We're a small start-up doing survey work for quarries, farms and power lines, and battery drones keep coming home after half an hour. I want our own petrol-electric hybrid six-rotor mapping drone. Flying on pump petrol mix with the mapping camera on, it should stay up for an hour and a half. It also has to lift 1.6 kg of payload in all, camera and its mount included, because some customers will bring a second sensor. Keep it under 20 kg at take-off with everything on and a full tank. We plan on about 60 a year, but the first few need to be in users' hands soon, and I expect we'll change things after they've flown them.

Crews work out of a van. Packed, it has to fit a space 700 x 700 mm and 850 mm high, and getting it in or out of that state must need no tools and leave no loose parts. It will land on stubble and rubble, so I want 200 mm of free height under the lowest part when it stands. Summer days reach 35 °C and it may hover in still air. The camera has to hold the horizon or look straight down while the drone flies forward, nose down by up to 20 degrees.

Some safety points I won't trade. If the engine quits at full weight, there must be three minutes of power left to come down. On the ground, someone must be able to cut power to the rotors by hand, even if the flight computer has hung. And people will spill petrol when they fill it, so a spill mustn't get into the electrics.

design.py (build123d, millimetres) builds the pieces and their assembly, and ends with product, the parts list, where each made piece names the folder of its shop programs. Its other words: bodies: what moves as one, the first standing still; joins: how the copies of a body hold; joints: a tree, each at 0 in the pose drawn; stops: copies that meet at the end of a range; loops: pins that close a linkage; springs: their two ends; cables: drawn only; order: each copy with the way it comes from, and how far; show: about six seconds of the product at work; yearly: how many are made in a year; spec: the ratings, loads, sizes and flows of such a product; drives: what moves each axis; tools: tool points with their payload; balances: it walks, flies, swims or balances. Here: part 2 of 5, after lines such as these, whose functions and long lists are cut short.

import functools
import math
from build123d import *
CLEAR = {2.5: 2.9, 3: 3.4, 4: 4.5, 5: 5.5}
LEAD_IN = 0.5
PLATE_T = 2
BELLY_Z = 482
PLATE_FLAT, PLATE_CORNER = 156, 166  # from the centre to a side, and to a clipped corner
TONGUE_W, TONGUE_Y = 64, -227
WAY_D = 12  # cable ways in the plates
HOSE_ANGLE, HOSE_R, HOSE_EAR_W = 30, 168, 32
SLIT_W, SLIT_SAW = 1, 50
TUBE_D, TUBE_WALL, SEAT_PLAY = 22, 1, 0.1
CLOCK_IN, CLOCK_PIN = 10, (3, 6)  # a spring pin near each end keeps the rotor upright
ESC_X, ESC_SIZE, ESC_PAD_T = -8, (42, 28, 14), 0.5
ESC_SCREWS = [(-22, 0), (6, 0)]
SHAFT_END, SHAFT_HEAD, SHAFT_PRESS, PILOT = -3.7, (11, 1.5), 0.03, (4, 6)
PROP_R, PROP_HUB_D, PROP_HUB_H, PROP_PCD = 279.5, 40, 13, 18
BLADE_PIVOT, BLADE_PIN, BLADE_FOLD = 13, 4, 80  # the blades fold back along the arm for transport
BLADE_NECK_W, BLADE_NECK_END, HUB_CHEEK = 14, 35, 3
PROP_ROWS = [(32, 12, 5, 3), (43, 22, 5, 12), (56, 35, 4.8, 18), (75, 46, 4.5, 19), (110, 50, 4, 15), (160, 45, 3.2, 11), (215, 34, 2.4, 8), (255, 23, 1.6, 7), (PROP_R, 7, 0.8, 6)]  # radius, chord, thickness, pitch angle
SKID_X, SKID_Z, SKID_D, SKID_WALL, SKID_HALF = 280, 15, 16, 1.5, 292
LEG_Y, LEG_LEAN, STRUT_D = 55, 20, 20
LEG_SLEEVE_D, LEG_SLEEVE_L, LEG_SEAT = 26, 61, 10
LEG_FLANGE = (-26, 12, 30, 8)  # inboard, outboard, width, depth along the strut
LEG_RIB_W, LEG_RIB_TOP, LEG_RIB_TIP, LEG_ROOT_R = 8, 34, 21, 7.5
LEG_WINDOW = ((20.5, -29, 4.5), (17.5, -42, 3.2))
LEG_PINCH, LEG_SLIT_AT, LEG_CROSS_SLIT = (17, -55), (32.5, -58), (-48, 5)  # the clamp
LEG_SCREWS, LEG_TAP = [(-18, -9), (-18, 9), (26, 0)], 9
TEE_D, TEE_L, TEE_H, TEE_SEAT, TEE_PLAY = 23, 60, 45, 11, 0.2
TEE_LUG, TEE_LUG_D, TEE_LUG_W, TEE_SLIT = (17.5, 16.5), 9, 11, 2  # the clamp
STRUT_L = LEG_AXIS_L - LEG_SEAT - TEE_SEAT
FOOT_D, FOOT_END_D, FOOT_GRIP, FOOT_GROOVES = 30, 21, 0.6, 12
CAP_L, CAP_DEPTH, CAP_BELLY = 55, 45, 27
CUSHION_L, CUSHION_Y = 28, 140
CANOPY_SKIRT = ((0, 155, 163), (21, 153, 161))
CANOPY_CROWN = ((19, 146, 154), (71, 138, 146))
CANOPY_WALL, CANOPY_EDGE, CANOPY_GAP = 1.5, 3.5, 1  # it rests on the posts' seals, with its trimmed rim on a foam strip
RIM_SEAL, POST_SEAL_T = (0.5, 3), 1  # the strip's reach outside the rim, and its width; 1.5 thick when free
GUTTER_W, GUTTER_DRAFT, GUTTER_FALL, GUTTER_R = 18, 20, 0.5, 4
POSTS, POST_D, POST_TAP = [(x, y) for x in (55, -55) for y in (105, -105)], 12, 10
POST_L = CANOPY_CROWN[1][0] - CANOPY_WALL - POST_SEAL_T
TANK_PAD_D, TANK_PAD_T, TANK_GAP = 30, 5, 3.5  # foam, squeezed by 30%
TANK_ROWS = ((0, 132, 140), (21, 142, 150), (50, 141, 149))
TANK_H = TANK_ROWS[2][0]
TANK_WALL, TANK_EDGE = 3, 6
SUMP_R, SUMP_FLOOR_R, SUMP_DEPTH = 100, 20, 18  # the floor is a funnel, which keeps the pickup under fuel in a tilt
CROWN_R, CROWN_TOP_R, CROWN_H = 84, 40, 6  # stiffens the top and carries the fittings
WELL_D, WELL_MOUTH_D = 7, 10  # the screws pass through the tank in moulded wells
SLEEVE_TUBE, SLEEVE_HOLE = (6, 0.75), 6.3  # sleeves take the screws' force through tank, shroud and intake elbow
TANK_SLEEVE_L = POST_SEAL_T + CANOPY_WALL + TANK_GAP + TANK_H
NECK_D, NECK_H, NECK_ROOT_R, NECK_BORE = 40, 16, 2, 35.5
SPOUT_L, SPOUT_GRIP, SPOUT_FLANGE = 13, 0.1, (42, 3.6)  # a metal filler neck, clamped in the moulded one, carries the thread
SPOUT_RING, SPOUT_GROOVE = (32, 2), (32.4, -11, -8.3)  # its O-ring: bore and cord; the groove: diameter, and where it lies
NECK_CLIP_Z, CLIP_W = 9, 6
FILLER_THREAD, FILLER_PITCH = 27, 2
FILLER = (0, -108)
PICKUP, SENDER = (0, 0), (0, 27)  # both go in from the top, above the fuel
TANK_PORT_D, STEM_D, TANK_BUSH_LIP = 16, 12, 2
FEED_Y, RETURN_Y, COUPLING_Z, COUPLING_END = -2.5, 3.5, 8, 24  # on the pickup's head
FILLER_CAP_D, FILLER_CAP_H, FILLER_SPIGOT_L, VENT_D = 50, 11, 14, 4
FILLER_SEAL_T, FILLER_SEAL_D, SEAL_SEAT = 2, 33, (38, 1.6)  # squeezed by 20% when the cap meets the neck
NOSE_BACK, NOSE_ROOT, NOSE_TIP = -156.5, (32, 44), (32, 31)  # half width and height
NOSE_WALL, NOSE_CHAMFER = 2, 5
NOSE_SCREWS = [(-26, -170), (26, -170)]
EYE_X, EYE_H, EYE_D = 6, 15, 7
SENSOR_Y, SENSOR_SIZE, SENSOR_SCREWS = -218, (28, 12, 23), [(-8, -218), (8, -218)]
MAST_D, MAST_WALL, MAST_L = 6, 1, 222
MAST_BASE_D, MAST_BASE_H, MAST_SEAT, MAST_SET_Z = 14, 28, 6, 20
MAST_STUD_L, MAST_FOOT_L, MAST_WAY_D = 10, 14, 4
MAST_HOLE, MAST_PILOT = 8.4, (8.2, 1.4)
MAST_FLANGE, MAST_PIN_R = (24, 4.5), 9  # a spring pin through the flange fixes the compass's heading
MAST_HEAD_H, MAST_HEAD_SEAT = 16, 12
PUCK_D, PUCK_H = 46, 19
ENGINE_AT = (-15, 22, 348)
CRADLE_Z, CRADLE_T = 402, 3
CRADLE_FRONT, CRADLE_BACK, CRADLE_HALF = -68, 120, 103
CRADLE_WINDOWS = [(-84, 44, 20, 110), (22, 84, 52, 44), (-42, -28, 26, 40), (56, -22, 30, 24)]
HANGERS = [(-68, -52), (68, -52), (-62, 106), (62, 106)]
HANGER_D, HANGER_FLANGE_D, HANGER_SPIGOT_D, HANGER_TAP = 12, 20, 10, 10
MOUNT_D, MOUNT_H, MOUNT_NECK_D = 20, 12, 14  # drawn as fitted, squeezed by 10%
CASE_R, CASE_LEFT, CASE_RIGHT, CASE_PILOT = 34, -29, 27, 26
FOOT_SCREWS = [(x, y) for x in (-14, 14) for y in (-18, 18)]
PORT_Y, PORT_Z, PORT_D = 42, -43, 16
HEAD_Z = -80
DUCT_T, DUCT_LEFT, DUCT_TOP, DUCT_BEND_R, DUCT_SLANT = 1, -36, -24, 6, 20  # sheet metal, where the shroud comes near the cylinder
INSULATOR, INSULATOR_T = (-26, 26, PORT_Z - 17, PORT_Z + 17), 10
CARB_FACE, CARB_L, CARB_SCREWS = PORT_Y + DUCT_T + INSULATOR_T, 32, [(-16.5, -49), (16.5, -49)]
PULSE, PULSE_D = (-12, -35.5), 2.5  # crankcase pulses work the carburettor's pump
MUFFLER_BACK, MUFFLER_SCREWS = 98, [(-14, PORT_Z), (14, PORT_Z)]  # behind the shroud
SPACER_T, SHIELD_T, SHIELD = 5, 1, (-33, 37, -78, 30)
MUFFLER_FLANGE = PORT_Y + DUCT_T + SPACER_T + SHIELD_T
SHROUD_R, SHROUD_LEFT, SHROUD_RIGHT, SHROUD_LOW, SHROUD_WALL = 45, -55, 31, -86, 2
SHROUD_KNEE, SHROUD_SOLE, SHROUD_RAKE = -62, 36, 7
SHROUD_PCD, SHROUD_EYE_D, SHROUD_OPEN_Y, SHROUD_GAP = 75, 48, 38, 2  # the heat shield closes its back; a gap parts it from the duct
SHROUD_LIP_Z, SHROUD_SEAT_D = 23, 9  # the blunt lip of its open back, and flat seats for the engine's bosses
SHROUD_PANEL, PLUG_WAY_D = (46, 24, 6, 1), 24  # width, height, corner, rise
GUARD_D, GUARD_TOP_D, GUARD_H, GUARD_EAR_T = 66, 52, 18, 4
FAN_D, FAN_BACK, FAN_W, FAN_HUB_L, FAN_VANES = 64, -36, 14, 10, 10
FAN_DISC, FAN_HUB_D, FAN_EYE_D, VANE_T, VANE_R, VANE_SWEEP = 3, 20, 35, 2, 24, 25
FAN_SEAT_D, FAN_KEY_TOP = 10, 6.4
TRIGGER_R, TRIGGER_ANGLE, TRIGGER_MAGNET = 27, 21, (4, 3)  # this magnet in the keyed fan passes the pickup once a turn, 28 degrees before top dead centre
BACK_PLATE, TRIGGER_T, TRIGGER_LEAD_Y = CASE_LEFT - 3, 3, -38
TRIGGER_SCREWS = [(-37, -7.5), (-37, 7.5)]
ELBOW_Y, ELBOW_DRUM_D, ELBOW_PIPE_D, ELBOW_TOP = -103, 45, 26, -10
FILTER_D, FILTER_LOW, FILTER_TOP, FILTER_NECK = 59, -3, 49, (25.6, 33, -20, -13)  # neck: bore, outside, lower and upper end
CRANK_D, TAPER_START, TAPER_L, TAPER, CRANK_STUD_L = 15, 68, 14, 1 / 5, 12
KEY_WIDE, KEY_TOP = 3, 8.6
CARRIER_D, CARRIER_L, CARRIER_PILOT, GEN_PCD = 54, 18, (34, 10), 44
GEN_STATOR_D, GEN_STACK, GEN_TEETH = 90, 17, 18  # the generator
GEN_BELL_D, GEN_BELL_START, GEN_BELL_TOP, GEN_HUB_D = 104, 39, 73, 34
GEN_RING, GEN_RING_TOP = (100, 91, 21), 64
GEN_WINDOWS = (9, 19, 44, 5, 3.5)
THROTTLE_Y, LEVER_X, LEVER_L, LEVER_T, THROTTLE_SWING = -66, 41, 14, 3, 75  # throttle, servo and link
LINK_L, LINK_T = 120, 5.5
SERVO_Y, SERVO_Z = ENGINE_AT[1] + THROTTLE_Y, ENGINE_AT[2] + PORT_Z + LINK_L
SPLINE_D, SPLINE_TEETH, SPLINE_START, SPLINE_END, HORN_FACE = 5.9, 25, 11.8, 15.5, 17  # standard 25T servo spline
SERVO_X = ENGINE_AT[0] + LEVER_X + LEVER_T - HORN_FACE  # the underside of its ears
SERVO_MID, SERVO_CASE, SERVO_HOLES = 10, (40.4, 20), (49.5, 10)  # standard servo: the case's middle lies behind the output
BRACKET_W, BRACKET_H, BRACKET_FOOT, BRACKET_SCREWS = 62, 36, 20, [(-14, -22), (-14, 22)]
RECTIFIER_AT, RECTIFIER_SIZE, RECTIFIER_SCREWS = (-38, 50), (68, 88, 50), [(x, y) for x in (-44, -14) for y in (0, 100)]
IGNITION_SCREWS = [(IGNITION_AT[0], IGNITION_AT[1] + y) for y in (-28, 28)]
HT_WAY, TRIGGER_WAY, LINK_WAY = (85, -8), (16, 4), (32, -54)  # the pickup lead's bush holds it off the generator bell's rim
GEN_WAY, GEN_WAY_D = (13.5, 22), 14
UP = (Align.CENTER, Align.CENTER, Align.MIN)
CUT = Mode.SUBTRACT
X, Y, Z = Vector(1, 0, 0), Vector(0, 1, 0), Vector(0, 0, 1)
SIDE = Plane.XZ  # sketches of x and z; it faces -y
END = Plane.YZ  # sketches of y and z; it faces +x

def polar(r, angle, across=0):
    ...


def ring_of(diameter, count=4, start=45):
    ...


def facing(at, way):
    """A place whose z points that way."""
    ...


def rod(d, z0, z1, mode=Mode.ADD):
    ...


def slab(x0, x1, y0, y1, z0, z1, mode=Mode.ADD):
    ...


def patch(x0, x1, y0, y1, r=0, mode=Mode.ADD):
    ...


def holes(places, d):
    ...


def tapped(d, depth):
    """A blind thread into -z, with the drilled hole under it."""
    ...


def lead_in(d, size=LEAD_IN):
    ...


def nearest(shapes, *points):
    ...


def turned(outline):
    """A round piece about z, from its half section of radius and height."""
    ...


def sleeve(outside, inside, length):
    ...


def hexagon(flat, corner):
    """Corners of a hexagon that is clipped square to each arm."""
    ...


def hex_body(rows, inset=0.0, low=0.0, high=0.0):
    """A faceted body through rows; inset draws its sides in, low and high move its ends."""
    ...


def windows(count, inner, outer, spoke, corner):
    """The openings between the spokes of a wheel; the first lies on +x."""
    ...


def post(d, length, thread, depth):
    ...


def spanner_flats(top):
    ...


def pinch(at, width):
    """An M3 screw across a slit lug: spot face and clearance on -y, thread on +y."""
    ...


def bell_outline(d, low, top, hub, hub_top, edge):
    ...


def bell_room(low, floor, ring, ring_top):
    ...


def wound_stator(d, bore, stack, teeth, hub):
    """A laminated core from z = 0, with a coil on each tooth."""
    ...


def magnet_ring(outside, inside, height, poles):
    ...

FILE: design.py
def propeller(hand):
    """One blade of 22 x 7.2 inch, along +x; hand 1 turns anticlockwise, seen from above."""
    with BuildPart() as blade:
        for r, chord, thick, angle in PROP_ROWS:
            point = lambda along, up: Vector(0, PROP_HUB_H / 2) + Vector(hand * along * chord, up * thick).rotate(Axis.Z, hand * angle)
            with BuildSketch(END.offset(r)):
                with BuildLine():
                    Spline(point(0.5, 0), point(0.4, 0.45), point(0.15, 0.7), point(-0.2, 0.5), point(-0.5, 0))
                    Spline(point(-0.5, 0), point(-0.2, -0.2), point(0.15, -0.3), point(0.4, -0.25), point(0.5, 0))
                make_face()
        loft()
        with BuildSketch(Plane.XY.offset(HUB_CHEEK + 0.1)):
            patch(BLADE_PIVOT, BLADE_NECK_END, -BLADE_NECK_W / 2, BLADE_NECK_W / 2)
            with Locations((BLADE_PIVOT, 0)):
                Circle(BLADE_NECK_W / 2)
                Circle(BLADE_PIN / 2 + 0.03, mode=CUT)
        extrude(amount=PROP_HUB_H - 2 * HUB_CHEEK - 0.2)
    return blade.part


def make_propeller_hub():
    """A fork for each blade, whose back wall stops it when folded."""
    half = BLADE_NECK_W / 2
    with BuildSketch() as fork:
        Polygon(polar(0, -BLADE_FOLD, -half), polar(PROP_HUB_D, -BLADE_FOLD, -half), (PROP_HUB_D, 0), polar(PROP_HUB_D, BLADE_FOLD, half), polar(0, BLADE_FOLD, half), align=None)
        Circle(half + 0.2)
        Circle(BLADE_PIN / 2, mode=CUT)
    with BuildPart() as hub:
        rod(PROP_HUB_D, 0, PROP_HUB_H)
        with BuildSketch(Plane.XY.offset(HUB_CHEEK)):
            with PolarLocations(BLADE_PIVOT, 2):
                add(fork.sketch)
        extrude(amount=PROP_HUB_H - 2 * HUB_CHEEK, mode=CUT)
        rod(PILOT[0], 0, PROP_HUB_H, CUT)
        with Locations(*ring_of(PROP_PCD, 2, 90)):
            rod(3.1, 0, PROP_HUB_H, CUT)
    return hub.part


def make_ccw_propeller():
    return propeller(1)


def make_cw_propeller():
    return propeller(-1)


def make_speed_controller():
    length, width, height = ESC_SIZE
    with BuildPart() as esc:
        with BuildSketch():
            RectangleRounded(length, width, 3)
        extrude(amount=height)
        with Locations(*[(4, y, height) for y in (-9, -3, 3, 9)]):
            Box(26, 3, 6, mode=CUT)
        with Locations(*[(x - ESC_X, y) for x, y in ESC_SCREWS]):
            rod(3, 0, 5, CUT)
    return esc.part


def make_thermal_pad():
    with BuildPart() as pad:
        with BuildSketch():
            RectangleRounded(*ESC_SIZE[:2], 3)
            holes([(x - ESC_X, y) for x, y in ESC_SCREWS], CLEAR[3])
        extrude(amount=ESC_PAD_T)
    return pad.part


# ---------------------------------------------------------------- Landing gear

LEG_FACE = Plane(origin=(0, 0, 0), x_dir=(math.cos(math.radians(LEG_LEAN)), 0, -math.sin(math.radians(LEG_LEAN))), z_dir=(math.sin(math.radians(LEG_LEAN)), 0, math.cos(math.radians(LEG_LEAN))))


LEG_RIB_EDGE = ((LEG_RIB_TIP, -LEG_SLEEVE_L), (LEG_RIB_TOP, -LEG_RIB_TOP * math.tan(math.radians(LEG_LEAN))))


def leg_barrel():
    with BuildSketch() as barrel:
        Circle(LEG_SLEEVE_D / 2)
        patch(0, LEG_RIB_TOP, -LEG_RIB_W / 2, LEG_RIB_W / 2)
        fillet(nearest(barrel.vertices(), (12, -LEG_RIB_W / 2), (12, LEG_RIB_W / 2)), LEG_ROOT_R)
    return barrel.sketch


def leg_flange():
    inboard, outboard, width, _ = LEG_FLANGE
    with BuildSketch() as flange:
        patch(inboard, outboard, -width / 2, width / 2, 3)
        patch(0, LEG_RIB_TOP, -LEG_RIB_W / 2, LEG_RIB_W / 2)
        fillet(nearest(flange.vertices(), (outboard, -LEG_RIB_W / 2), (outboard, LEG_RIB_W / 2)), LEG_ROOT_R)
    return flange.sketch


def make_leg_socket():
    """The strut's axis is z, x points outboard; LEG_FACE bears on the lower plate."""
    inboard, _, width, depth = LEG_FLANGE
    barrel, flange = leg_barrel(), leg_flange()
    with BuildPart() as socket:
        extrude(Pos(0, 0, -LEG_SLEEVE_L) * barrel, amount=LEG_SLEEVE_L - depth, dir=Z)
        extrude(Pos(0, 0, -depth) * flange, amount=-inboard, dir=Z)
        split(bisect_by=LEG_FACE, keep=Keep.BOTTOM)
        with BuildSketch(SIDE):
            Polygon(*LEG_RIB_EDGE, (LEG_RIB_TOP, -LEG_SLEEVE_L), align=None)
        extrude(amount=width, both=True, mode=CUT)
        extrude(SIDE * leg_window(), amount=width, both=True, mode=CUT)
        with Locations(facing((0, 0, -LEG_SLEEVE_L), -Z)):
            rod(STRUT_D + SEAT_PLAY, LEG_SEAT - LEG_SLEEVE_L, 0, CUT)
            lead_in(STRUT_D + SEAT_PLAY)
        with Locations(*[LEG_FACE.location * Pos(x, y) for x, y in LEG_SCREWS]):
            tapped(4, LEG_TAP)
        pinch(LEG_PINCH, LEG_RIB_W)
        with BuildSketch(SIDE):
            with Locations((LEG_SLIT_AT[0], LEG_SLIT_AT[1] - SLIT_SAW / 2)):
                SlotCenterToCenter(SLIT_SAW, SLIT_SAW, rotation=90)
        extrude(amount=SLIT_W / 2, both=True, mode=CUT)
        slab(LEG_CROSS_SLIT[1], LEG_RIB_TOP, -width, width, LEG_CROSS_SLIT[0] - SLIT_W / 2, LEG_CROSS_SLIT[0] + SLIT_W / 2, CUT)
    return socket.part


def leg_window():
    (x0, z0, r0), (x1, z1, r1) = LEG_WINDOW
    way, spread = math.degrees(math.atan2(z1 - z0, x1 - x0)), math.degrees(math.acos((r0 - r1) / math.hypot(x1 - x0, z1 - z0)))
    rim = lambda x, z, r, angle: (x + polar(r, way + angle)[0], z + polar(r, way + angle)[1])
    with BuildSketch() as window:
        with BuildLine():
            ThreePointArc(rim(x0, z0, r0, spread), rim(x0, z0, r0, 180), rim(x0, z0, r0, -spread))
            Line(rim(x0, z0, r0, -spread), rim(x1, z1, r1, -spread))
            ThreePointArc(rim(x1, z1, r1, -spread), rim(x1, z1, r1, 0), rim(x1, z1, r1, spread))
            Line(rim(x1, z1, r1, spread), rim(x0, z0, r0, spread))
        make_face()
    return window.sketch


def make_strut():
    return sleeve(STRUT_D, STRUT_D - 2 * TUBE_WALL, STRUT_L)


def make_skid():
    return sleeve(SKID_D, SKID_D - 2 * SKID_WALL, 2 * SKID_HALF)


def make_tee():
    """One slit closes both the strut's socket and the skid's sleeve."""
    lugs = [facing((0, side * TEE_LUG[0], TEE_LUG[1]), X) for side in (1, -1)]
    with BuildPart() as tee:
        with Locations(facing((0, 0, 0), Y)):
            rod(TEE_D, -TEE_L / 2, TEE_L / 2)
        chamfer(tee.edges().filter_by(GeomType.CIRCLE), 1)
        with BuildSketch(SIDE):
            Polygon((0, 0), (TEE_D / 2 - 1, 0), (LEG_SLEEVE_D / 2, TEE_SEAT - 2), (LEG_SLEEVE_D / 2, TEE_H - 1), (LEG_SLEEVE_D / 2 - 1, TEE_H), (0, TEE_H), align=None)
        revolve(axis=Axis.Z)
        with BuildSketch(END):
            patch(-TEE_LUG[0] - TEE_LUG_D / 2, TEE_LUG[0] + TEE_LUG_D / 2, 2, TEE_LUG[1] + TEE_LUG_D / 2, TEE_LUG_D / 2)
        extrude(amount=TEE_LUG_W / 2, both=True)
        with Locations(facing((0, 0, 0), Y)):
            rod(SKID_D + TEE_PLAY, -TEE_L, TEE_L, CUT)
        with Locations((0, 0, TEE_H)):
            rod(STRUT_D + TEE_PLAY, TEE_SEAT - TEE_H, 0, CUT)
            lead_in(STRUT_D + TEE_PLAY)
        with Locations(*lugs):
            rod(CLEAR[3], -TEE_LUG_W, TEE_LUG_W, CUT)
        slab(-TEE_SLIT / 2, TEE_SLIT / 2, -TEE_L, TEE_L, 0, TEE_H, CUT)
    return tee.part


def foot_grooves(length):
    with PolarLocations(FOOT_D / 2, FOOT_GROOVES, 15):
        rod(2, -length, length, CUT)


def make_skid_cap():
    """Its belly lies on z = 0 and its mouth toward -z."""
    bore = (SKID_D - FOOT_GRIP) / 2
    with BuildPart() as cap:
        with BuildSketch(SIDE):
            with BuildLine():
                Polyline((0, CAP_L - CAP_BELLY), (0, CAP_DEPTH - CAP_BELLY), (bore, CAP_DEPTH - CAP_BELLY), (bore, -CAP_BELLY), (FOOT_END_D / 2, -CAP_BELLY))
                TangentArc((FOOT_D / 2, 0), (FOOT_END_D / 2, -CAP_BELLY), tangent=(0, -1))
                flank = TangentArc((FOOT_D / 2, 0), (FOOT_END_D / 2, CAP_L - CAP_BELLY - 7), tangent=(0, 1))
                TangentArc((0, CAP_L - CAP_BELLY), flank @ 1, tangent=(1, 0))
            make_face()
        revolve(axis=Axis.Z)
        foot_grooves(CAP_L)
    return cap.part


def make_skid_cushion():
    bore, half = (SKID_D - FOOT_GRIP) / 2, CUSHION_L / 2
    with BuildPart() as cushion:
        with BuildSketch(SIDE):
            with BuildLine():
                Polyline((FOOT_END_D / 2, half), (bore, half), (bore, -half), (FOOT_END_D / 2, -half))
                ThreePointArc((FOOT_END_D / 2, -half), (FOOT_D / 2, 0), (FOOT_END_D / 2, half))
            make_face()
        revolve(axis=Axis.Z)
        foot_grooves(CUSHION_L)
    return cushion.part


# ---------------------------------------------------------------- Canopy, tank and nose


def cone_on(level, r, tip_r, rise):
    return turned([(0, level), (r, level), (tip_r, level + rise), (0, level + rise)])


def gutter(inset):
    """It runs from the middle of the roof along +x."""
    top, floor = CANOPY_CROWN[1][0] + 5, CANOPY_CROWN[1][0] - SUMP_DEPTH - 0.5 - inset
    half = GUTTER_W / 2 + inset * math.tan(math.radians(45 - GUTTER_DRAFT / 2))
    mouth = half + (top - floor) * math.tan(math.radians(GUTTER_DRAFT))
    with BuildSketch() as section:
        Polygon((-half, floor), (half, floor), (mouth, top), (-mouth, top), align=None)
        fillet(section.vertices().group_by(Axis.Y)[0], GUTTER_R + inset)
    with BuildPart() as channel:
        extrude(END.offset(-inset) * section.sketch, amount=PLATE_CORNER, dir=(1, 0, -math.tan(math.radians(GUTTER_FALL))))
    return channel.part


@functools.cache
def canopy_form(inset, trim=0.0):
    skirt, crown = hex_body(CANOPY_SKIRT, inset, -trim, -inset), hex_body(CANOPY_CROWN, inset, high=-inset)
    dish, drain = cone_on(CANOPY_CROWN[1][0] - inset, SUMP_R, SUMP_FLOOR_R, -SUMP_DEPTH), Rot(0, 0, HOSE_ANGLE) * gutter(inset)
    with BuildPart() as form:
        add(skirt)
        add(crown)
        fillet(form.edges().filter_by(lambda e: e.bounding_box().size.Z > 1), 8 - inset)
        rim = form.faces().filter_by(Axis.Z).sort_by(Axis.Z)[1]
        fillet(rim.outer_wire().edges() + form.faces().sort_by(Axis.Z)[-1].edges(), CANOPY_EDGE - inset)
        rim = form.faces().filter_by(Axis.Z).sort_by(Axis.Z)[1]
        fillet(rim.inner_wires()[0].edges(), CANOPY_EDGE - CANOPY_WALL + inset)
        add(dish, mode=CUT)
        add(drain, mode=CUT)
        brink = form.edges().filter_by(lambda e: drain.shell().distance_to(e @ 0.5) < 0.001 and math.hypot((e @ 0.5).X, (e @ 0.5).Y) > SUMP_FLOOR_R + GUTTER_W)
        fillet(brink.filter_by(lambda e: e.length < SUMP_R), CANOPY_EDGE - inset)
    return form.part


def make_canopy():
    outside, inside = canopy_form(0, -CANOPY_GAP), canopy_form(CANOPY_WALL)
    with BuildPart() as canopy:
        add(outside)
        add(inside, mode=CUT)
        with Locations(*POSTS):
            rod(WELL_D, POST_L - 1, POST_L + 5, CUT)
    return canopy.part


def make_tank_post():
    blank = post(POST_D, POST_L, 4, POST_TAP)
    with BuildPart() as piece:
        add(blank)
        spanner_flats(POST_L)
    return piece.part


def make_rim_seal():
    """It lies on the deck, drawn as the canopy's rim squeezes it."""
    out, width = RIM_SEAL
    with BuildPart() as seal:
        for inset, mode in ((-out, Mode.ADD), (width - out, CUT)):
            with BuildSketch() as outline:
                Polygon(*hexagon(CANOPY_SKIRT[0][1] - inset, CANOPY_SKIRT[0][2] - inset), align=None)
                fillet(outline.vertices(), 8 - inset)
            extrude(amount=CANOPY_GAP, mode=mode)
    return seal.part


def make_post_seal():
    return sleeve(POST_D, SLEEVE_TUBE[0], POST_SEAL_T)


def make_tank_pad():
    return sleeve(TANK_PAD_D, SLEEVE_TUBE[0], TANK_PAD_T)


def make_tank_sleeve():
    return sleeve(SLEEVE_TUBE[0], SLEEVE_TUBE[0] - 2 * SLEEVE_TUBE[1], TANK_SLEEVE_L)


@functools.cache
def tank_form(inset, neck_h):
    """The tank as moulded, drawn in by inset."""
    body, waist = hex_body(TANK_ROWS, inset, inset, -inset), TANK_ROWS[1][0]
    well, mouth, neck = WELL_D / 2 + inset, WELL_MOUTH_D / 2 + inset, NECK_D / 2 - inset
    sump, crown = cone_on(inset, SUMP_R, SUMP_FLOOR_R, -SUMP_DEPTH), cone_on(TANK_H - inset, CROWN_R, CROWN_TOP_R, CROWN_H)
    with BuildPart() as form:
        add(body)
        fillet(form.edges().filter_by(lambda e: e.bounding_box().size.Z > 1), 8 - inset)
        fillet(form.faces().sort_by(Axis.Z)[0].edges() + form.faces().sort_by(Axis.Z)[-1].edges(), TANK_EDGE - inset)
        with Locations(*POSTS):
            add(turned([(0, 0), (mouth, 0), (well, waist), (mouth, TANK_H), (0, TANK_H)]), mode=CUT)
        with Locations((*FILLER, TANK_H - inset)):
            Cone(neck + 0.3, neck, neck_h, align=UP)
        root = form.faces().filter_by(Axis.Z).sort_by(Axis.Z)[-2].inner_wires().sort_by(SortBy.LENGTH)[-1]
        fillet(root.edges(), NECK_ROOT_R + inset)
        add(sump)
        add(crown)
    return form.part


TANK_TOP = TANK_H + CROWN_H


def make_fuel_tank():
    outside, inside = tank_form(0, NECK_H), tank_form(TANK_WALL, NECK_H)
    with BuildPart() as tank:
        add(outside)
        add(inside, mode=CUT)
        with Locations((*FILLER, TANK_H + NECK_H)):
            rod(NECK_BORE, -NECK_H - TANK_WALL, 0, CUT)
        with Locations(PICKUP, SENDER):
            rod(TANK_PORT_D, TANK_TOP - TANK_WALL, TANK_TOP, CUT)
    return tank.part


def spout_outline():
    r, (d, high) = (NECK_BORE + SPOUT_GRIP) / 2, SPOUT_FLANGE
    return [(r - 1, -SPOUT_L), (r, 1 - SPOUT_L), (r, 0), (d / 2, 0), (d / 2, high)]


def make_filler_neck():
    """Its flange lies on the tank's neck at z = 0."""
    top, (groove, low, high) = SPOUT_FLANGE[1], SPOUT_GROOVE
    with BuildPart() as neck:
        add(turned(spout_outline() + [(0, top), (0, -SPOUT_L)]))
        rod(SPOUT_FLANGE[0], low, high, CUT)
        rod(groove, low, high)
        rod(FILLER_THREAD, -SPOUT_L, top, CUT)
        rod(SEAL_SEAT[0], top - SEAL_SEAT[1], top, CUT)
    return neck.part


def make_neck_ring():
    with BuildPart() as ring:
        Torus(sum(SPOUT_RING) / 2, SPOUT_RING[1] / 2)
    return ring.part


def filler_cap_outline():
    r, rim = FILLER_THREAD / 2, FILLER_CAP_D / 2
    return [(r - 1, -FILLER_SPIGOT_L), (r, 1 - FILLER_SPIGOT_L), (r, 0), (rim - 0.5, 0), (rim, 0.5), (rim, FILLER_CAP_H - 2), (rim - 2, FILLER_CAP_H)]


FILLER_RELIEF = (24, 3)  # diameter and width of the thread's relief
FILLER_HOLLOW = (19, FILLER_CAP_H - 3)


def make_filler_cap():
    with BuildPart() as cap:
        add(turned(filler_cap_outline() + [(0, FILLER_CAP_H), (0, -FILLER_SPIGOT_L)]))
        rod(FILLER_THREAD, -FILLER_RELIEF[1], 0, CUT)
        rod(FILLER_RELIEF[0], -FILLER_RELIEF[1], 0)
        rod(FILLER_HOLLOW[0], -FILLER_SPIGOT_L, FILLER_HOLLOW[1], CUT)
        rod(VENT_D, 0, FILLER_CAP_H, CUT)
    return cap.part


def make_filler_seal():
    return sleeve(FILLER_SEAL_D, FILLER_RELIEF[0] - 0.8, FILLER_SEAL_T)  # stretched into the relief


STEM_DROP = TANK_TOP + TANK_BUSH_LIP - TANK_WALL + SUMP_DEPTH  # from a fitting's collar to the sump's floor


def tank_stem():
    """A fitting's collar lies on its bush at z = 0, and a barb holds behind the bush's inner lip."""
    r, barb = STEM_D / 2, -TANK_WALL - 2 * TANK_BUSH_LIP
    return turned([(0, barb - 4), (r - 0.5, barb - 4), (r + 0.5, barb), (r, barb), (r, 0), (r + 3, 0), (r + 3, 2), (r + 1.5, 2), (r + 1.5, 13), (0, 13)])


def make_fuel_pickup():
    stem, inlet = tank_stem(), 2 - STEM_DROP
    with BuildPart() as pickup:
        add(stem)
        with Locations((0, FEED_Y)):
            rod(5, inlet, 0)
            rod(6.5, inlet, inlet + 10)  # filter
        for y, low, bore in ((FEED_Y, inlet, 3), (RETURN_Y, -12, 2)):
            with Locations(facing((0, y, COUPLING_Z), X)):
                rod(5.6, 0, COUPLING_END)
                rod(bore, -1, COUPLING_END, CUT)
            with Locations((0, y)):
                rod(bore - 0.2, low, COUPLING_Z + 1, CUT)
    return pickup.part


def make_level_sender():
    stem = tank_stem()
    with BuildPart() as sender:
        add(stem)
        rod(8, 5 - STEM_DROP, 0)
        with Locations(facing((0, 0, COUPLING_Z), X)):  # plug
            rod(9, 0, COUPLING_END)
    return sender.part


def make_tank_bush():
    """The tank's wall lies from z = 0 down."""
    b, n, lip, low = STEM_D / 2 - 0.15, TANK_PORT_D / 2 + 0.15, TANK_BUSH_LIP, -TANK_WALL
    return turned([(b, low - lip), (n - 0.5, low - lip), (n + 0.8, low), (n, low), (n, 0), (n + 2.3, 0), (n + 2.3, lip), (b, lip)])


def nose_form(inset):
    with BuildPart() as form:
        with BuildSketch(END):
            Polygon((TONGUE_Y + inset, 0), (NOSE_BACK, 0), (NOSE_BACK, NOSE_ROOT[1] - inset), (TONGUE_Y + 22, NOSE_TIP[1] + 2 - inset), (TONGUE_Y + inset, NOSE_TIP[1] - inset), align=None)
        extrude(amount=NOSE_TIP[0] - inset, both=True)
        chamfer(form.edges().filter_by(Axis.Z).group_by(Axis.Y)[0], NOSE_CHAMFER - 0.6 * inset)
    return form.part


def make_nose():
    outside, inside = nose_form(0), nose_form(NOSE_WALL)
    with BuildPart() as nose:
        add(outside)
        add(inside, mode=CUT)
        for x, y in NOSE_SCREWS:
            with Locations((x, y)):
                slab(-4.5, 4.5, -4, 4, 0, 14)
                rod(2.3, 0, 11, CUT)
        with Locations(*[facing((x, TONGUE_Y, EYE_H), Y) for x in (-EYE_X, EYE_X)]):
            rod(EYE_D, 0, NOSE_WALL, CUT)
    return nose.part


def make_nose_sensor():
    with BuildPart() as sensor:
        Box(*SENSOR_SIZE, align=UP)
        with Locations(*[facing((x, -SENSOR_SIZE[1] / 2, EYE_H), Y) for x in (-EYE_X, EYE_X)]):
            rod(EYE_D - 1, 0, 1, CUT)
        with Locations(*[(x, 0) for x, _ in SENSOR_SCREWS]):
            rod(3, 0, 5, CUT)
    return sensor.part


# ---------------------------------------------------------------- Mast


def mast_base_outline():
    r, pilot, (flange, high) = MAST_BASE_D / 2, MAST_PILOT[0] / 2, MAST_FLANGE
    return [(3.2, -MAST_FOOT_L), (4, 0.8 - MAST_FOOT_L), (4, -MAST_PILOT[1]), (pilot, -MAST_PILOT[1]), (pilot, 0), (flange / 2, 0), (flange / 2, high), (r, high), (r, MAST_BASE_H - 2), (r - 2, MAST_BASE_H)]


MAST_RELIEF = (6.4, 2)


def make_mast_base():
    with BuildPart() as base:
        add(turned(mast_base_outline() + [(0, MAST_BASE_H), (0, -MAST_FOOT_L)]))
        with Locations((0, 0, -MAST_PILOT[1])):
            rod(8, -MAST_RELIEF[1], 0, CUT)
            rod(MAST_RELIEF[0], -MAST_RELIEF[1], 0)
        rod(MAST_WAY_D, -MAST_FOOT_L, MAST_SEAT, CUT)
        rod(MAST_D + SEAT_PLAY, MAST_SEAT, MAST_BASE_H, CUT)
        with Locations((MAST_PIN_R, 0)):
            rod(CLOCK_PIN[0], 0, MAST_FLANGE[1], CUT)
        with Locations(facing((0, 0, MAST_SET_Z), X)):
            rod(3, 0, MAST_BASE_D, CUT)
    return base.part


def make_mast():
    return sleeve(MAST_D, MAST_D - 2 * MAST_WALL, MAST_L)


def mast_head_outline():
    return [(4.2, 0), (4.5, 0.3), (4.5, 6), (10, MAST_HEAD_H - 1), (10, MAST_HEAD_H), (4, MAST_HEAD_H), (4, MAST_HEAD_H + MAST_STUD_L - 0.8), (3.2, MAST_HEAD_H + MAST_STUD_L)]


def make_mast_head():
    with BuildPart() as head:
        add(turned(mast_head_outline() + [(0, MAST_HEAD_H + MAST_STUD_L), (0, 0)]))
        rod(8, MAST_HEAD_H, MAST_HEAD_H + MAST_RELIEF[1], CUT)
        rod(MAST_RELIEF[0], MAST_HEAD_H, MAST_HEAD_H + MAST_RELIEF[1])
        rod(MAST_WAY_D, 0, MAST_HEAD_H + MAST_STUD_L, CUT)
        rod(MAST_D + 0.1, 0, MAST_HEAD_SEAT, CUT)
    return head.part


def make_satellite_antenna():
    with BuildPart() as puck:
        add(turned([(0, 0), (PUCK_D / 2 - 6, 0), (PUCK_D / 2, 4), (PUCK_D / 2, PUCK_H), (0, PUCK_H)]))
        fillet(puck.edges().sort_by(Axis.Z)[-1], 6)
        rod(8, 0, MAST_STUD_L + 1, CUT)
    return puck.part


# ---------------------------------------------------------------- Generator set

ENGINE_HOLES = [(ENGINE_AT[0] + x, ENGINE_AT[1] + y) for x, y in FOOT_SCREWS]
BRACKET_AT = (SERVO_X, SERVO_Y + SERVO_MID)
BRACKET_HOLES = [(BRACKET_AT[0] + x, BRACKET_AT[1] + y) for x, y in BRACKET_SCREWS]
FOOT_TOP = CRADLE_Z - ENGINE_AT[2]
HANGER_L = BELLY_Z - CRADLE_Z + MOUNT_H
HANGER_STEP = 2 * MOUNT_H + CRADLE_T


def make_cradle():
    with BuildPart() as cradle:
        with BuildSketch():
            patch(-CRADLE_HALF, CRADLE_HALF, CRADLE_FRONT, CRADLE_BACK, 14)
            for x, y, w, h in CRADLE_WINDOWS:
                patch(x - w / 2, x + w / 2, y - h / 2, y + h / 2, 8, CUT)
            holes(HANGERS, MOUNT_NECK_D)
            holes(ENGINE_HOLES, CLEAR[5])
            holes(RECTIFIER_SCREWS + IGNITION_SCREWS + BRACKET_HOLES, 3)
            holes([HT_WAY, TRIGGER_WAY], WAY_D)
            holes([GEN_WAY], GEN_WAY_D)
            with Locations(LINK_WAY):
                RectangleRounded(12, 18, 3, mode=CUT)
        extrude(amount=CRADLE_T)
    return cradle.part


def hanger_outline():
    spigot, flange, r = HANGER_SPIGOT_D / 2, HANGER_FLANGE_D / 2, HANGER_D / 2
    return [(spigot - LEAD_IN, 0), (spigot, LEAD_IN), (spigot, HANGER_STEP), (flange, HANGER_STEP), (flange, HANGER_STEP + 2), (r, HANGER_STEP + 6), (r, HANGER_L - 0.3), (r - 0.3, HANGER_L)]


def make_hanger():
    with BuildPart() as hanger:
        add(turned(hanger_outline() + [(0, HANGER_L), (0, 0)]))
        with Locations(facing((0, 0, HANGER_L), Z), facing((0, 0, 0), -Z)):
            tapped(5, HANGER_TAP)
        spanner_flats(HANGER_L)
    return hanger.part


def make_engine_mount():  # one from each side of the cradle
    return top_hat(MOUNT_NECK_D + 0.5, HANGER_SPIGOT_D, CRADLE_T / 2, MOUNT_D, MOUNT_H)


def make_engine():
    """Crankcase, fan back plate and finned cylinder; the crank's axis is x."""
    with BuildPart() as engine:
        with Locations(facing((0, 0, 0), X)):
            rod(2 * CASE_R, CASE_LEFT, CASE_RIGHT)
            rod(CASE_PILOT - 0.04, CASE_RIGHT, CASE_RIGHT + 3)
            rod(2 * SHROUD_R - 6, BACK_PLATE, CASE_LEFT)
        slab(CASE_LEFT, CASE_LEFT + 5, -40, -30, -11.5, 11.5)  # the pickup's seat, with a notch for its lead
        slab(BACK_PLATE, CASE_LEFT + 5, -SHROUD_R, TRIGGER_LEAD_Y + 2, -2, 2, CUT)
        with Locations(*[facing((BACK_PLATE, y, z), -X) for y, z in TRIGGER_SCREWS]):
            rod(3, -7, 0, CUT)
        shroud_bosses = [facing((SHROUD_LEFT + SHROUD_WALL, y, z), -X) for y, z in ring_of(SHROUD_PCD)]
        with Locations(*shroud_bosses):
            rod(8, SHROUD_LEFT + SHROUD_WALL - CASE_LEFT, 0)
            rod(4, -9, 0, CUT)
        slab(-21, 21, -25, 25, 0, FOOT_TOP)
        slab(-7, 7, -25, 25, FOOT_TOP - 2, FOOT_TOP, CUT)  # the foot bears on two rails
        rod(44, HEAD_Z, 0)
        for z in range(HEAD_Z + 2, -34, 5):
            with BuildSketch(Plane.XY.offset(z)):
                RectangleRounded(54, min(70, 62 + (z - HEAD_Z)), 10)
            extrude(amount=1.5)
        slab(-22, 22, -PORT_Y, PORT_Y, PORT_Z - 12, PORT_Z + 10)
        with Locations(facing((0, 0, 0), X)):
            rod(CRANK_D + 0.06, -60, 60, CUT)
        with Locations(*[facing((0, side * PORT_Y, PORT_Z), side * Y) for side in (1, -1)]):
            rod(PORT_D, -20, 0, CUT)
        with Locations(*[(x, y, FOOT_TOP) for x, y in FOOT_SCREWS], *[facing((x, PORT_Y, z), Y) for x, z in MUFFLER_SCREWS]):
            rod(5, -12, 0, CUT)
        with Locations(*[facing((x, -PORT_Y, z), -Y) for x, z in CARB_SCREWS], *[facing((CASE_RIGHT, y, z), X) for y, z in ring_of(GEN_PCD)]):
            rod(4, -12, 0, CUT)
        rod(10, HEAD_Z, HEAD_Z + 14, CUT)
        with Locations(facing((PULSE[0], -PORT_Y, PULSE[1]), -Y)):
            rod(PULSE_D, -12, 0, CUT)
    return engine.part


def make_crank_pickup():
    """It lies on the back plate, with its Hall element 1 mm behind the fan's magnet."""
    with BuildPart() as pickup:
        with BuildSketch(END.offset(BACK_PLATE)):
            patch(-40.5, -33.5, -11.5, 11.5, 3)
            patch(-36, 4 - TRIGGER_R, -4, 4, 2)
            holes(TRIGGER_SCREWS, 3.2)
        extrude(amount=-TRIGGER_T)
    return pickup.part


TAPER_END = TAPER_START + TAPER_L
TAPER_SMALL = CRANK_D - TAPER * TAPER_L
FAN_FRONT = FAN_BACK - FAN_HUB_L
FAN_END = FAN_FRONT - 13


def make_crankshaft():
    with BuildPart() as crank:
        with BuildSketch():
            Polygon((FAN_END, 0), (TAPER_END + CRANK_STUD_L, 0), (TAPER_END + CRANK_STUD_L, 4), (TAPER_END - 1, 4), (TAPER_END - 1, (TAPER_SMALL + TAPER) / 2), (TAPER_START, CRANK_D / 2), (FAN_BACK, CRANK_D / 2), (FAN_BACK, FAN_SEAT_D / 2 - 0.01), (FAN_FRONT + 0.5, FAN_SEAT_D / 2 - 0.01), (FAN_FRONT + 0.5, 4), (FAN_END, 4), align=None)
        revolve(axis=Axis.X)
        slab(FAN_FRONT + 1.5, FAN_BACK - 1, -KEY_WIDE / 2 + 0.01, KEY_WIDE / 2 - 0.01, 0, FAN_KEY_TOP - 0.3)  # Woodruff key
        slab(TAPER_START + 1, TAPER_END - 3, -KEY_WIDE / 2 + 0.01, KEY_WIDE / 2 - 0.01, 0, KEY_TOP - 0.3)  # Woodruff key
    return crank.part


def carrier_outline():
    r, pilot, top = CARRIER_D / 2, CARRIER_PILOT[0] / 2 - 0.02, CARRIER_L + CARRIER_PILOT[1]
    return [(r - 0.5, 0), (r, 0.5), (r, CARRIER_L), (pilot, CARRIER_L), (pilot, top - LEAD_IN), (pilot - LEAD_IN, top)]


def make_stator_carrier():
    with BuildPart() as carrier:
        add(turned(carrier_outline() + [(CASE_PILOT / 2, CARRIER_L + CARRIER_PILOT[1]), (CASE_PILOT / 2, 0)]))
        with Locations(facing((0, 0, 0), -Z)):
            lead_in(CASE_PILOT)
        with Locations(*ring_of(GEN_PCD)):
            rod(CLEAR[4], 0, CARRIER_L, CUT)
    return carrier.part


def make_generator_stator():
    core = wound_stator(GEN_STATOR_D, CARRIER_PILOT[0], GEN_STACK, GEN_TEETH, CARRIER_D + 1)
    with BuildPart() as stator:
        add(core)
        with Locations(*ring_of(GEN_PCD)):
            rod(CLEAR[4], 0, GEN_STACK, CUT)
    return stator.part


def make_generator_magnets():
    return magnet_ring(*GEN_RING, 20)


GEN_BELL_OUTLINE = bell_outline(GEN_BELL_D, GEN_BELL_START, GEN_BELL_TOP, GEN_HUB_D, TAPER_END, 2)
GEN_BELL_ROOM = bell_room(GEN_BELL_START, TAPER_START, GEN_RING, GEN_RING_TOP)


def make_generator_bell():
    """Its z is the crank's axis; it seats on the 1:5 taper, with the keyway on +x."""
    openings = windows(*GEN_WINDOWS)
    with BuildPart() as bell:
        add(turned(GEN_BELL_OUTLINE + [(TAPER_SMALL / 2, TAPER_END), (CRANK_D / 2, TAPER_START)] + GEN_BELL_ROOM))
        extrude(Pos(0, 0, TAPER_START) * openings, amount=GEN_BELL_TOP - TAPER_START, mode=CUT)
        slab(0, KEY_TOP, -KEY_WIDE / 2, KEY_WIDE / 2, TAPER_START, TAPER_END, CUT)
    return bell.part


def shroud_form(inset):
    r, left, low = SHROUD_R - inset, SHROUD_LEFT + inset, SHROUD_LOW + inset
    with BuildPart() as form:
        with BuildSketch(END.offset(left)) as section:
            with BuildLine():
                ThreePointArc((r, 0), (0, r), (-r, 0))
                Polyline((-r, 0), (-r, SHROUD_KNEE), (inset - SHROUD_SOLE, low), (SHROUD_SOLE - inset, low), (r, SHROUD_KNEE), (r, 0))
            make_face()
            fillet(section.vertices().filter_by(lambda v: v.Y < -1), 8 - inset)
        extrude(amount=SHROUD_RIGHT - left)
        fillet(form.faces().sort_by(Axis.X)[0].edges(), 5 - inset)
        with BuildSketch(SIDE):  # the lower left side rakes in, and turns the air onto the fins
            Polygon((left - 1, -SHROUD_R + 1), (left - 1, low - 1), (left + SHROUD_RAKE + 1, low - 1), align=None)
        extrude(amount=SHROUD_R + 1, both=True, mode=CUT)
    return form.part

def make_shroud():
    """Nylon only round the fan and the crankcase, in air that hasn't yet passed the fins."""
    outside, inside, edge = shroud_form(0), shroud_form(SHROUD_WALL), DUCT_LEFT - SHROUD_GAP
    high, low = Vector(SHROUD_LEFT - 1, 0, 1 - SHROUD_R), Vector(SHROUD_LEFT + SHROUD_RAKE + 1, 0, SHROUD_LOW - 1)
    with BuildPart() as shroud:
        add(outside)
        with BuildSketch(Plane(origin=(high + low) / 2, x_dir=Y, z_dir=Y.cross(low - high))):  # raised panel on the raked side
            RectangleRounded(*SHROUD_PANEL[:3])
        extrude(amount=SHROUD_PANEL[3], both=True)
        add(inside, mode=CUT)
        slab(edge, SHROUD_RIGHT, -SHROUD_R, SHROUD_R, SHROUD_LOW, DUCT_TOP + SHROUD_GAP, CUT)
        slab(edge, SHROUD_RIGHT, SHROUD_OPEN_Y, SHROUD_R, SHROUD_LOW, SHROUD_R, CUT)
        slab(edge, SHROUD_RIGHT, 0, SHROUD_R, 0, SHROUD_LIP_Z, CUT)
        slab(-24, SHROUD_RIGHT, -28, 28, 0, SHROUD_R, CUT)
        with BuildSketch(END.offset(SHROUD_LEFT)):
            Circle(SHROUD_EYE_D / 2)
            with Locations(*ring_of(SHROUD_PCD)):
                Circle(SLEEVE_HOLE / 2)
        extrude(amount=SHROUD_WALL, mode=CUT)
        with BuildSketch(END.offset(SHROUD_LEFT + SHROUD_WALL)):
            with Locations(*ring_of(SHROUD_PCD)):
                Circle(SHROUD_SEAT_D / 2)
        extrude(amount=SHROUD_WALL, mode=CUT)
    return shroud.part


def make_shroud_sleeve():
    return sleeve(SLEEVE_TUBE[0], SLEEVE_TUBE[0] - 2 * SLEEVE_TUBE[1], SHROUD_WALL + GUARD_EAR_T)


DUCT_SIDE = PORT_Y + DUCT_T
DUCT_SOLE = DUCT_SIDE - (SHROUD_KNEE - SHROUD_LOW) * math.tan(math.radians(DUCT_SLANT))
INTAKE_HOLES = [((0, PORT_Z), PORT_D), (PULSE, PULSE_D), *[(place, CLEAR[4]) for place in CARB_SCREWS]]  # in the engine's x and z
EXHAUST_HOLES = [((0, PORT_Z), PORT_D), *[(place, CLEAR[5]) for place in MUFFLER_SCREWS]]


def duct_section(inset):
    side, knee = DUCT_SIDE - inset, SHROUD_KNEE + inset * math.tan(math.radians(DUCT_SLANT / 2))
    sole = DUCT_SOLE - inset * math.tan(math.radians(45 - DUCT_SLANT / 2))
    with BuildSketch() as section:
        Polygon((-side, DUCT_TOP), (-side, knee), (-sole, SHROUD_LOW + inset), (sole, SHROUD_LOW + inset), (side, knee), (side, DUCT_TOP), align=None)
        fillet(section.vertices().filter_by(lambda v: v.Y < DUCT_TOP - 1), DUCT_BEND_R + DUCT_T - inset)
    return section.sketch


def make_cylinder_duct():
    """The shroud's hot part, clamped on both port faces."""
    section = duct_section(0) - duct_section(DUCT_T)
    with BuildPart() as duct:
        extrude(END.offset(DUCT_LEFT) * section, amount=SHROUD_RIGHT - DUCT_LEFT, dir=X)
        rod(PLUG_WAY_D, SHROUD_LOW, SHROUD_LOW + DUCT_T, CUT)
        for side, openings in ((-1, INTAKE_HOLES), (1, EXHAUST_HOLES)):
            for (x, z), d in openings:
                with Locations(facing((x, side * PORT_Y, z), side * Y)):
                    rod(d, 0, DUCT_T, CUT)
    return duct.part


def make_fan_guard():
    r, top = GUARD_D / 2, GUARD_TOP_D / 2
    with BuildPart() as guard:
        add(turned([(r - 2.5, 0), (r, 0), (r, GUARD_EAR_T), (top, GUARD_H), (0, GUARD_H), (0, GUARD_H - 2), (top - 1.5, GUARD_H - 2), (r - 2.5, GUARD_EAR_T)]))
        with PolarLocations(0, 16, 11.25):
            slab(15, r + 1, -1.8, 1.8, GUARD_EAR_T + 1, GUARD_H, CUT)
        rod(22, GUARD_H - 1, GUARD_H + 2)
        with BuildSketch():
            with PolarLocations(SHROUD_PCD / 2 - 1, 4, 45):
                SlotCenterToCenter(2, 10)
            holes(ring_of(SHROUD_PCD), SLEEVE_HOLE)
        extrude(amount=GUARD_EAR_T)
    return guard.part


def fan_vanes():
    with BuildSketch() as vanes:
        with PolarLocations(VANE_R, FAN_VANES):
            Rectangle(FAN_D / 2 - 8, VANE_T, rotation=VANE_SWEEP)
        Circle(FAN_D / 2, mode=Mode.INTERSECT)
        Circle(FAN_EYE_D / 2, mode=CUT)
    return vanes.sketch


def make_cooling_fan():
    """Keyed on +x."""
    vanes = fan_vanes()
    with BuildPart() as fan:
        rod(FAN_D, 0, FAN_DISC)
        rod(FAN_HUB_D, 0, FAN_HUB_L)
        extrude(vanes, amount=FAN_W, dir=Z)
        rod(FAN_SEAT_D, 0, FAN_HUB_L, CUT)  # H7
        with Locations(facing((0, 0, 0), -Z)):
            lead_in(FAN_SEAT_D)
        slab(0, FAN_KEY_TOP, -KEY_WIDE / 2, KEY_WIDE / 2, 0, FAN_HUB_L, CUT)
        with Locations(polar(TRIGGER_R, TRIGGER_ANGLE)):
            rod(TRIGGER_MAGNET[0] + 0.05, 0, FAN_DISC, CUT)
    return fan.part


def make_trigger_magnet():
    with BuildPart() as magnet:
        rod(TRIGGER_MAGNET[0], 0, TRIGGER_MAGNET[1])
    return magnet.part


def make_intake_insulator():
    """It keeps the cylinder's heat from the carburettor."""
    return port_plate(INSULATOR, 6, INSULATOR_T, INTAKE_HOLES)


def make_carburettor():
    with BuildPart() as carb:
        with BuildSketch(SIDE.offset(CARB_FACE)):
            patch(-22, 22, PORT_Z - 13, PORT_Z + 13, 4)
        extrude(amount=CARB_L)
        with Locations((0, THROTTLE_Y, PORT_Z)):
            slab(-15, 15, -9, 8, -17, 17)  # diaphragm covers
        with Locations(facing((0, THROTTLE_Y, PORT_Z), X)):
            rod(9, 0, LEVER_X - 0.5)
            rod(5.06, -12, LEVER_X, CUT)
        with Locations((-22, THROTTLE_Y, PORT_Z + 6)):  # primer bulb with its return, and the fuel inlet under it
            Sphere(6)
            slab(-12, 0, -2.5, 2.5, -2.5, 2.5)
            slab(-12, 0, -3, 3, -12, -6)
        with Locations(facing((PULSE[0], -CARB_FACE, PULSE[1]), Y)):
            rod(PULSE_D, -4, 0, CUT)
        with BuildSketch(SIDE.offset(CARB_FACE)):
            with Locations((0, PORT_Z)):
                Circle(PORT_D / 2)
            with Locations(*CARB_SCREWS):
                Circle(CLEAR[4] / 2)
        extrude(amount=CARB_L, mode=CUT)
    return carb.part


def lever(x0, x1):
    """A lever from the x axis toward -y, tapped M3 at its end."""
    with BuildSketch(END.offset(x0)) as arm:
        Circle(5)
        with Locations((-LEVER_L / 2, 0)):
            SlotCenterToCenter(LEVER_L, 7)
        holes([(-LEVER_L, 0)], 3)
    return arm.sketch, x1 - x0


def make_throttle():
    arm, thickness = lever(LEVER_X, LEVER_X + LEVER_T)
    with BuildPart() as throttle:
        extrude(arm, amount=thickness)
        with Locations(facing((0, 0, 0), X)):
            rod(5, -11.5, LEVER_X)
        with Locations(facing((0, 0, 0), (0, -1, 1))):
            rod(PORT_D - 1, -0.4, 0.4)  # butterfly, half open
    return throttle.part


def make_throttle_link():
    with BuildPart() as link:
        with BuildSketch():
            patch(0, LINK_L, -2.5, 2.5)
            with Locations((0, 0), (LINK_L, 0)):
                Circle(4.5)
            holes([(0, 0), (LINK_L, 0)], 4.35)
        extrude(amount=LINK_T)
    return link.part


SERVO_SCREWS = [(x * SERVO_HOLES[0] / 2, y * SERVO_HOLES[1] / 2) for x in (1, -1) for y in (1, -1)]
SERVO_UP = SERVO_Z - CRADLE_Z - CRADLE_T


def make_servo_case():
    """Its ears bear on x = 0, and its output turns about x."""
    with BuildPart() as case:
        with BuildSketch(END.offset(-26.7)):
            with Locations((SERVO_MID, 0)):
                RectangleRounded(*SERVO_CASE, 1)
        extrude(amount=36.7)
        with BuildSketch(END):
            with Locations((SERVO_MID, 0)):
                RectangleRounded(54.5, SERVO_CASE[1], 1.6)
                holes(SERVO_SCREWS, 4.4)
        extrude(amount=2.5)
        with Locations(facing((0, 0, 0), X)):
            rod(13, 10, 11.6)
            rod(6, 5, 11.6, CUT)
    return case.part


def spline(d):
    with BuildSketch(END.offset(SPLINE_START)) as teeth:
        Polygon(*[polar(d / 2 - 0.3 * (k % 2), 180 * k / SPLINE_TEETH) for k in range(2 * SPLINE_TEETH)], align=None)
    return teeth.sketch


def make_servo_output():
    teeth = spline(SPLINE_D)
    with BuildPart() as output:
        extrude(teeth, amount=SPLINE_END - SPLINE_START, dir=X)
        with Locations(facing((0, 0, 0), X)):
            rod(SPLINE_D, 5.1, SPLINE_START)
            rod(3, SPLINE_END - 6, SPLINE_END, CUT)
    return output.part


def make_servo_horn():
    (arm, thickness), teeth = lever(HORN_FACE - LEVER_T, HORN_FACE), spline(SPLINE_D + 0.06)
    with BuildPart() as horn:
        extrude(arm, amount=thickness)
        with Locations(facing((0, 0, 0), X)):
            rod(8.3, SPLINE_START + 0.3, HORN_FACE)
            rod(3.1, SPLINE_START, HORN_FACE, CUT)
        extrude(teeth, amount=SPLINE_END - SPLINE_START, dir=X, mode=CUT)
    return horn.part


def bend(thickness, radius, width):
    """The corner of a bracket whose outer faces are x = 0 and z = 0."""
    outer = radius + thickness
    with BuildPart() as corner:
        with BuildSketch(SIDE):
            with Locations((-outer, outer)):
                Circle(outer)
                Circle(radius, mode=CUT)
            patch(-outer, 0, 0, outer, mode=Mode.INTERSECT)
        extrude(amount=width / 2, both=True)
    return corner.part


def bracket(thickness, radius, width, foot, wall):
    """A bent angle: the foot is a sketch of x and y on z = 0, the wall a sketch of y and z behind x = 0."""
    corner = bend(thickness, radius, width)
    with BuildPart() as piece:
        add(corner)
        extrude(foot, amount=thickness, dir=Z)
        extrude(END * wall, amount=thickness, dir=-X)
    return piece.part


def servo_bracket_flats():
    with BuildSketch() as foot:
        patch(-BRACKET_FOOT, -2 * PLATE_T, -BRACKET_W / 2, BRACKET_W / 2)
        fillet(foot.vertices().group_by(Axis.X)[0], 3)
        holes(BRACKET_SCREWS, CLEAR[3])
    with BuildSketch() as wall:
        patch(-BRACKET_W / 2, BRACKET_W / 2, 2 * PLATE_T, BRACKET_H)
        fillet(wall.vertices().group_by(Axis.Y)[-1], 3)
        with Locations((0, SERVO_UP)):
            Rectangle(SERVO_CASE[0] + 0.5, SERVO_CASE[1] + 0.5, mode=CUT)
            holes(SERVO_SCREWS, CLEAR[3])
    return PLATE_T, PLATE_T, BRACKET_W, foot.sketch, wall.sketch


def make_servo_bracket():
    return bracket(*servo_bracket_flats())


ELBOW_L = -CARB_FACE - CARB_L - ELBOW_Y


def make_elbow_sleeve():
    return sleeve(SLEEVE_TUBE[0], SLEEVE_TUBE[0] - 2 * SLEEVE_TUBE[1], ELBOW_L)


def make_intake_elbow():
    with BuildPart() as elbow:
        with Locations(facing((0, ELBOW_Y, PORT_Z), Y)):
            rod(ELBOW_DRUM_D, 0, ELBOW_L)
        with Locations((0, ELBOW_Y, PORT_Z)):
            Sphere(ELBOW_PIPE_D / 2 - 0.2)
            rod(ELBOW_PIPE_D, 0, ELBOW_TOP - PORT_Z)
            Sphere(PORT_D / 2 + 1, mode=CUT)
            rod(PORT_D + 3, 0, ELBOW_TOP - PORT_Z, CUT)
        with BuildSketch(SIDE.offset(CARB_FACE + CARB_L)):
            with Locations((0, PORT_Z)):
                Circle(PORT_D / 2)
            with Locations(*CARB_SCREWS):
                Circle(SLEEVE_HOLE / 2)
        extrude(amount=ELBOW_L, mode=CUT)
    return elbow.part


def make_filter_base():
    r, bore, neck, (low, top) = FILTER_D / 2, FILTER_NECK[0] / 2, FILTER_NECK[1] / 2, FILTER_NECK[2:]
    return turned([(bore, low), (neck, low), (neck, top), (r - 2, -9), (r, -7), (r, FILTER_LOW), (bore - 3, FILTER_LOW), (bore - 3, ELBOW_TOP), (bore, ELBOW_TOP)])


def ear_clamp(d):
    with BuildPart() as clip:
        rod(d + 1.2, 0, CLIP_W)
        slab(-d / 2 - 4, -d / 2, -3, 3, 0, CLIP_W)
        rod(d, 0, CLIP_W, CUT)
    return clip.part


def make_filter_foam():
    r = FILTER_D / 2
    return turned([(r - 10, FILTER_LOW), (r, FILTER_LOW), (r, FILTER_TOP - 1), (r - 1, FILTER_TOP), (0, FILTER_TOP), (0, FILTER_TOP - 10), (r - 10, FILTER_TOP - 10)])


def port_plate(outline, corner, thickness, openings):
    """In the engine's x and z."""
    with BuildPart() as plate:
        with BuildSketch():
            patch(*outline, corner)
            for place, d in openings:
                holes([place], d)
        extrude(amount=thickness)
    return plate.part


def make_exhaust_spacer():
    return port_plate((-22, 22, PORT_Z - 13, PORT_Z + 13), 6, SPACER_T, EXHAUST_HOLES)


def make_heat_shield():
    return port_plate(SHIELD, 10, SHIELD_T, EXHAUST_HOLES)


def make_muffler():
    front = MUFFLER_FLANGE + 11
    with BuildPart() as muffler:
        slab(-34, 35, front, MUFFLER_BACK, -60, 24)
        fillet(muffler.edges(), 9)
        with BuildSketch(SIDE.offset(-(front + MUFFLER_BACK) / 2)):  # the seam of its pressed halves
            patch(-36, 37, -62, 26, 11)
        extrude(amount=0.8, both=True)
        slab(-21, 21, MUFFLER_FLANGE, front + 3, PORT_Z - 10, PORT_Z + 10)
        with Locations(facing((-30, 70, 10), -X)):
            rod(16, -4, 48)
            rod(22, 44, 58)
            rod(14, 0, 58, CUT)
        with Locations(facing((0, MUFFLER_FLANGE, PORT_Z), Y)):
            rod(PORT_D, 0, 20, CUT)
        with Locations(*[facing((x, PORT_Y, z), Y) for x, z in MUFFLER_SCREWS]):
            rod(CLEAR[5], 0, MUFFLER_BACK, CUT)
    return muffler.part


def make_spark_plug():
    with BuildPart() as plug:
        rod(10, 0, 12)
        with BuildSketch():
            RegularPolygon(8, 6, major_radius=False)
        extrude(amount=-6)
        rod(9, -32, -6)
    return plug.part


def make_plug_cap():
    with BuildPart() as cap:
        add(turned([(4.4, -7), (8, -7), (8, -16), (6.5, -20), (6.5, -28), (7.5, -30), (7.5, -44), (0, -44), (0, -32), (4.4, -32)]))
        with Locations(facing((0, 0, -36), X)):
            rod(6, 5, 37)
    return cap.part
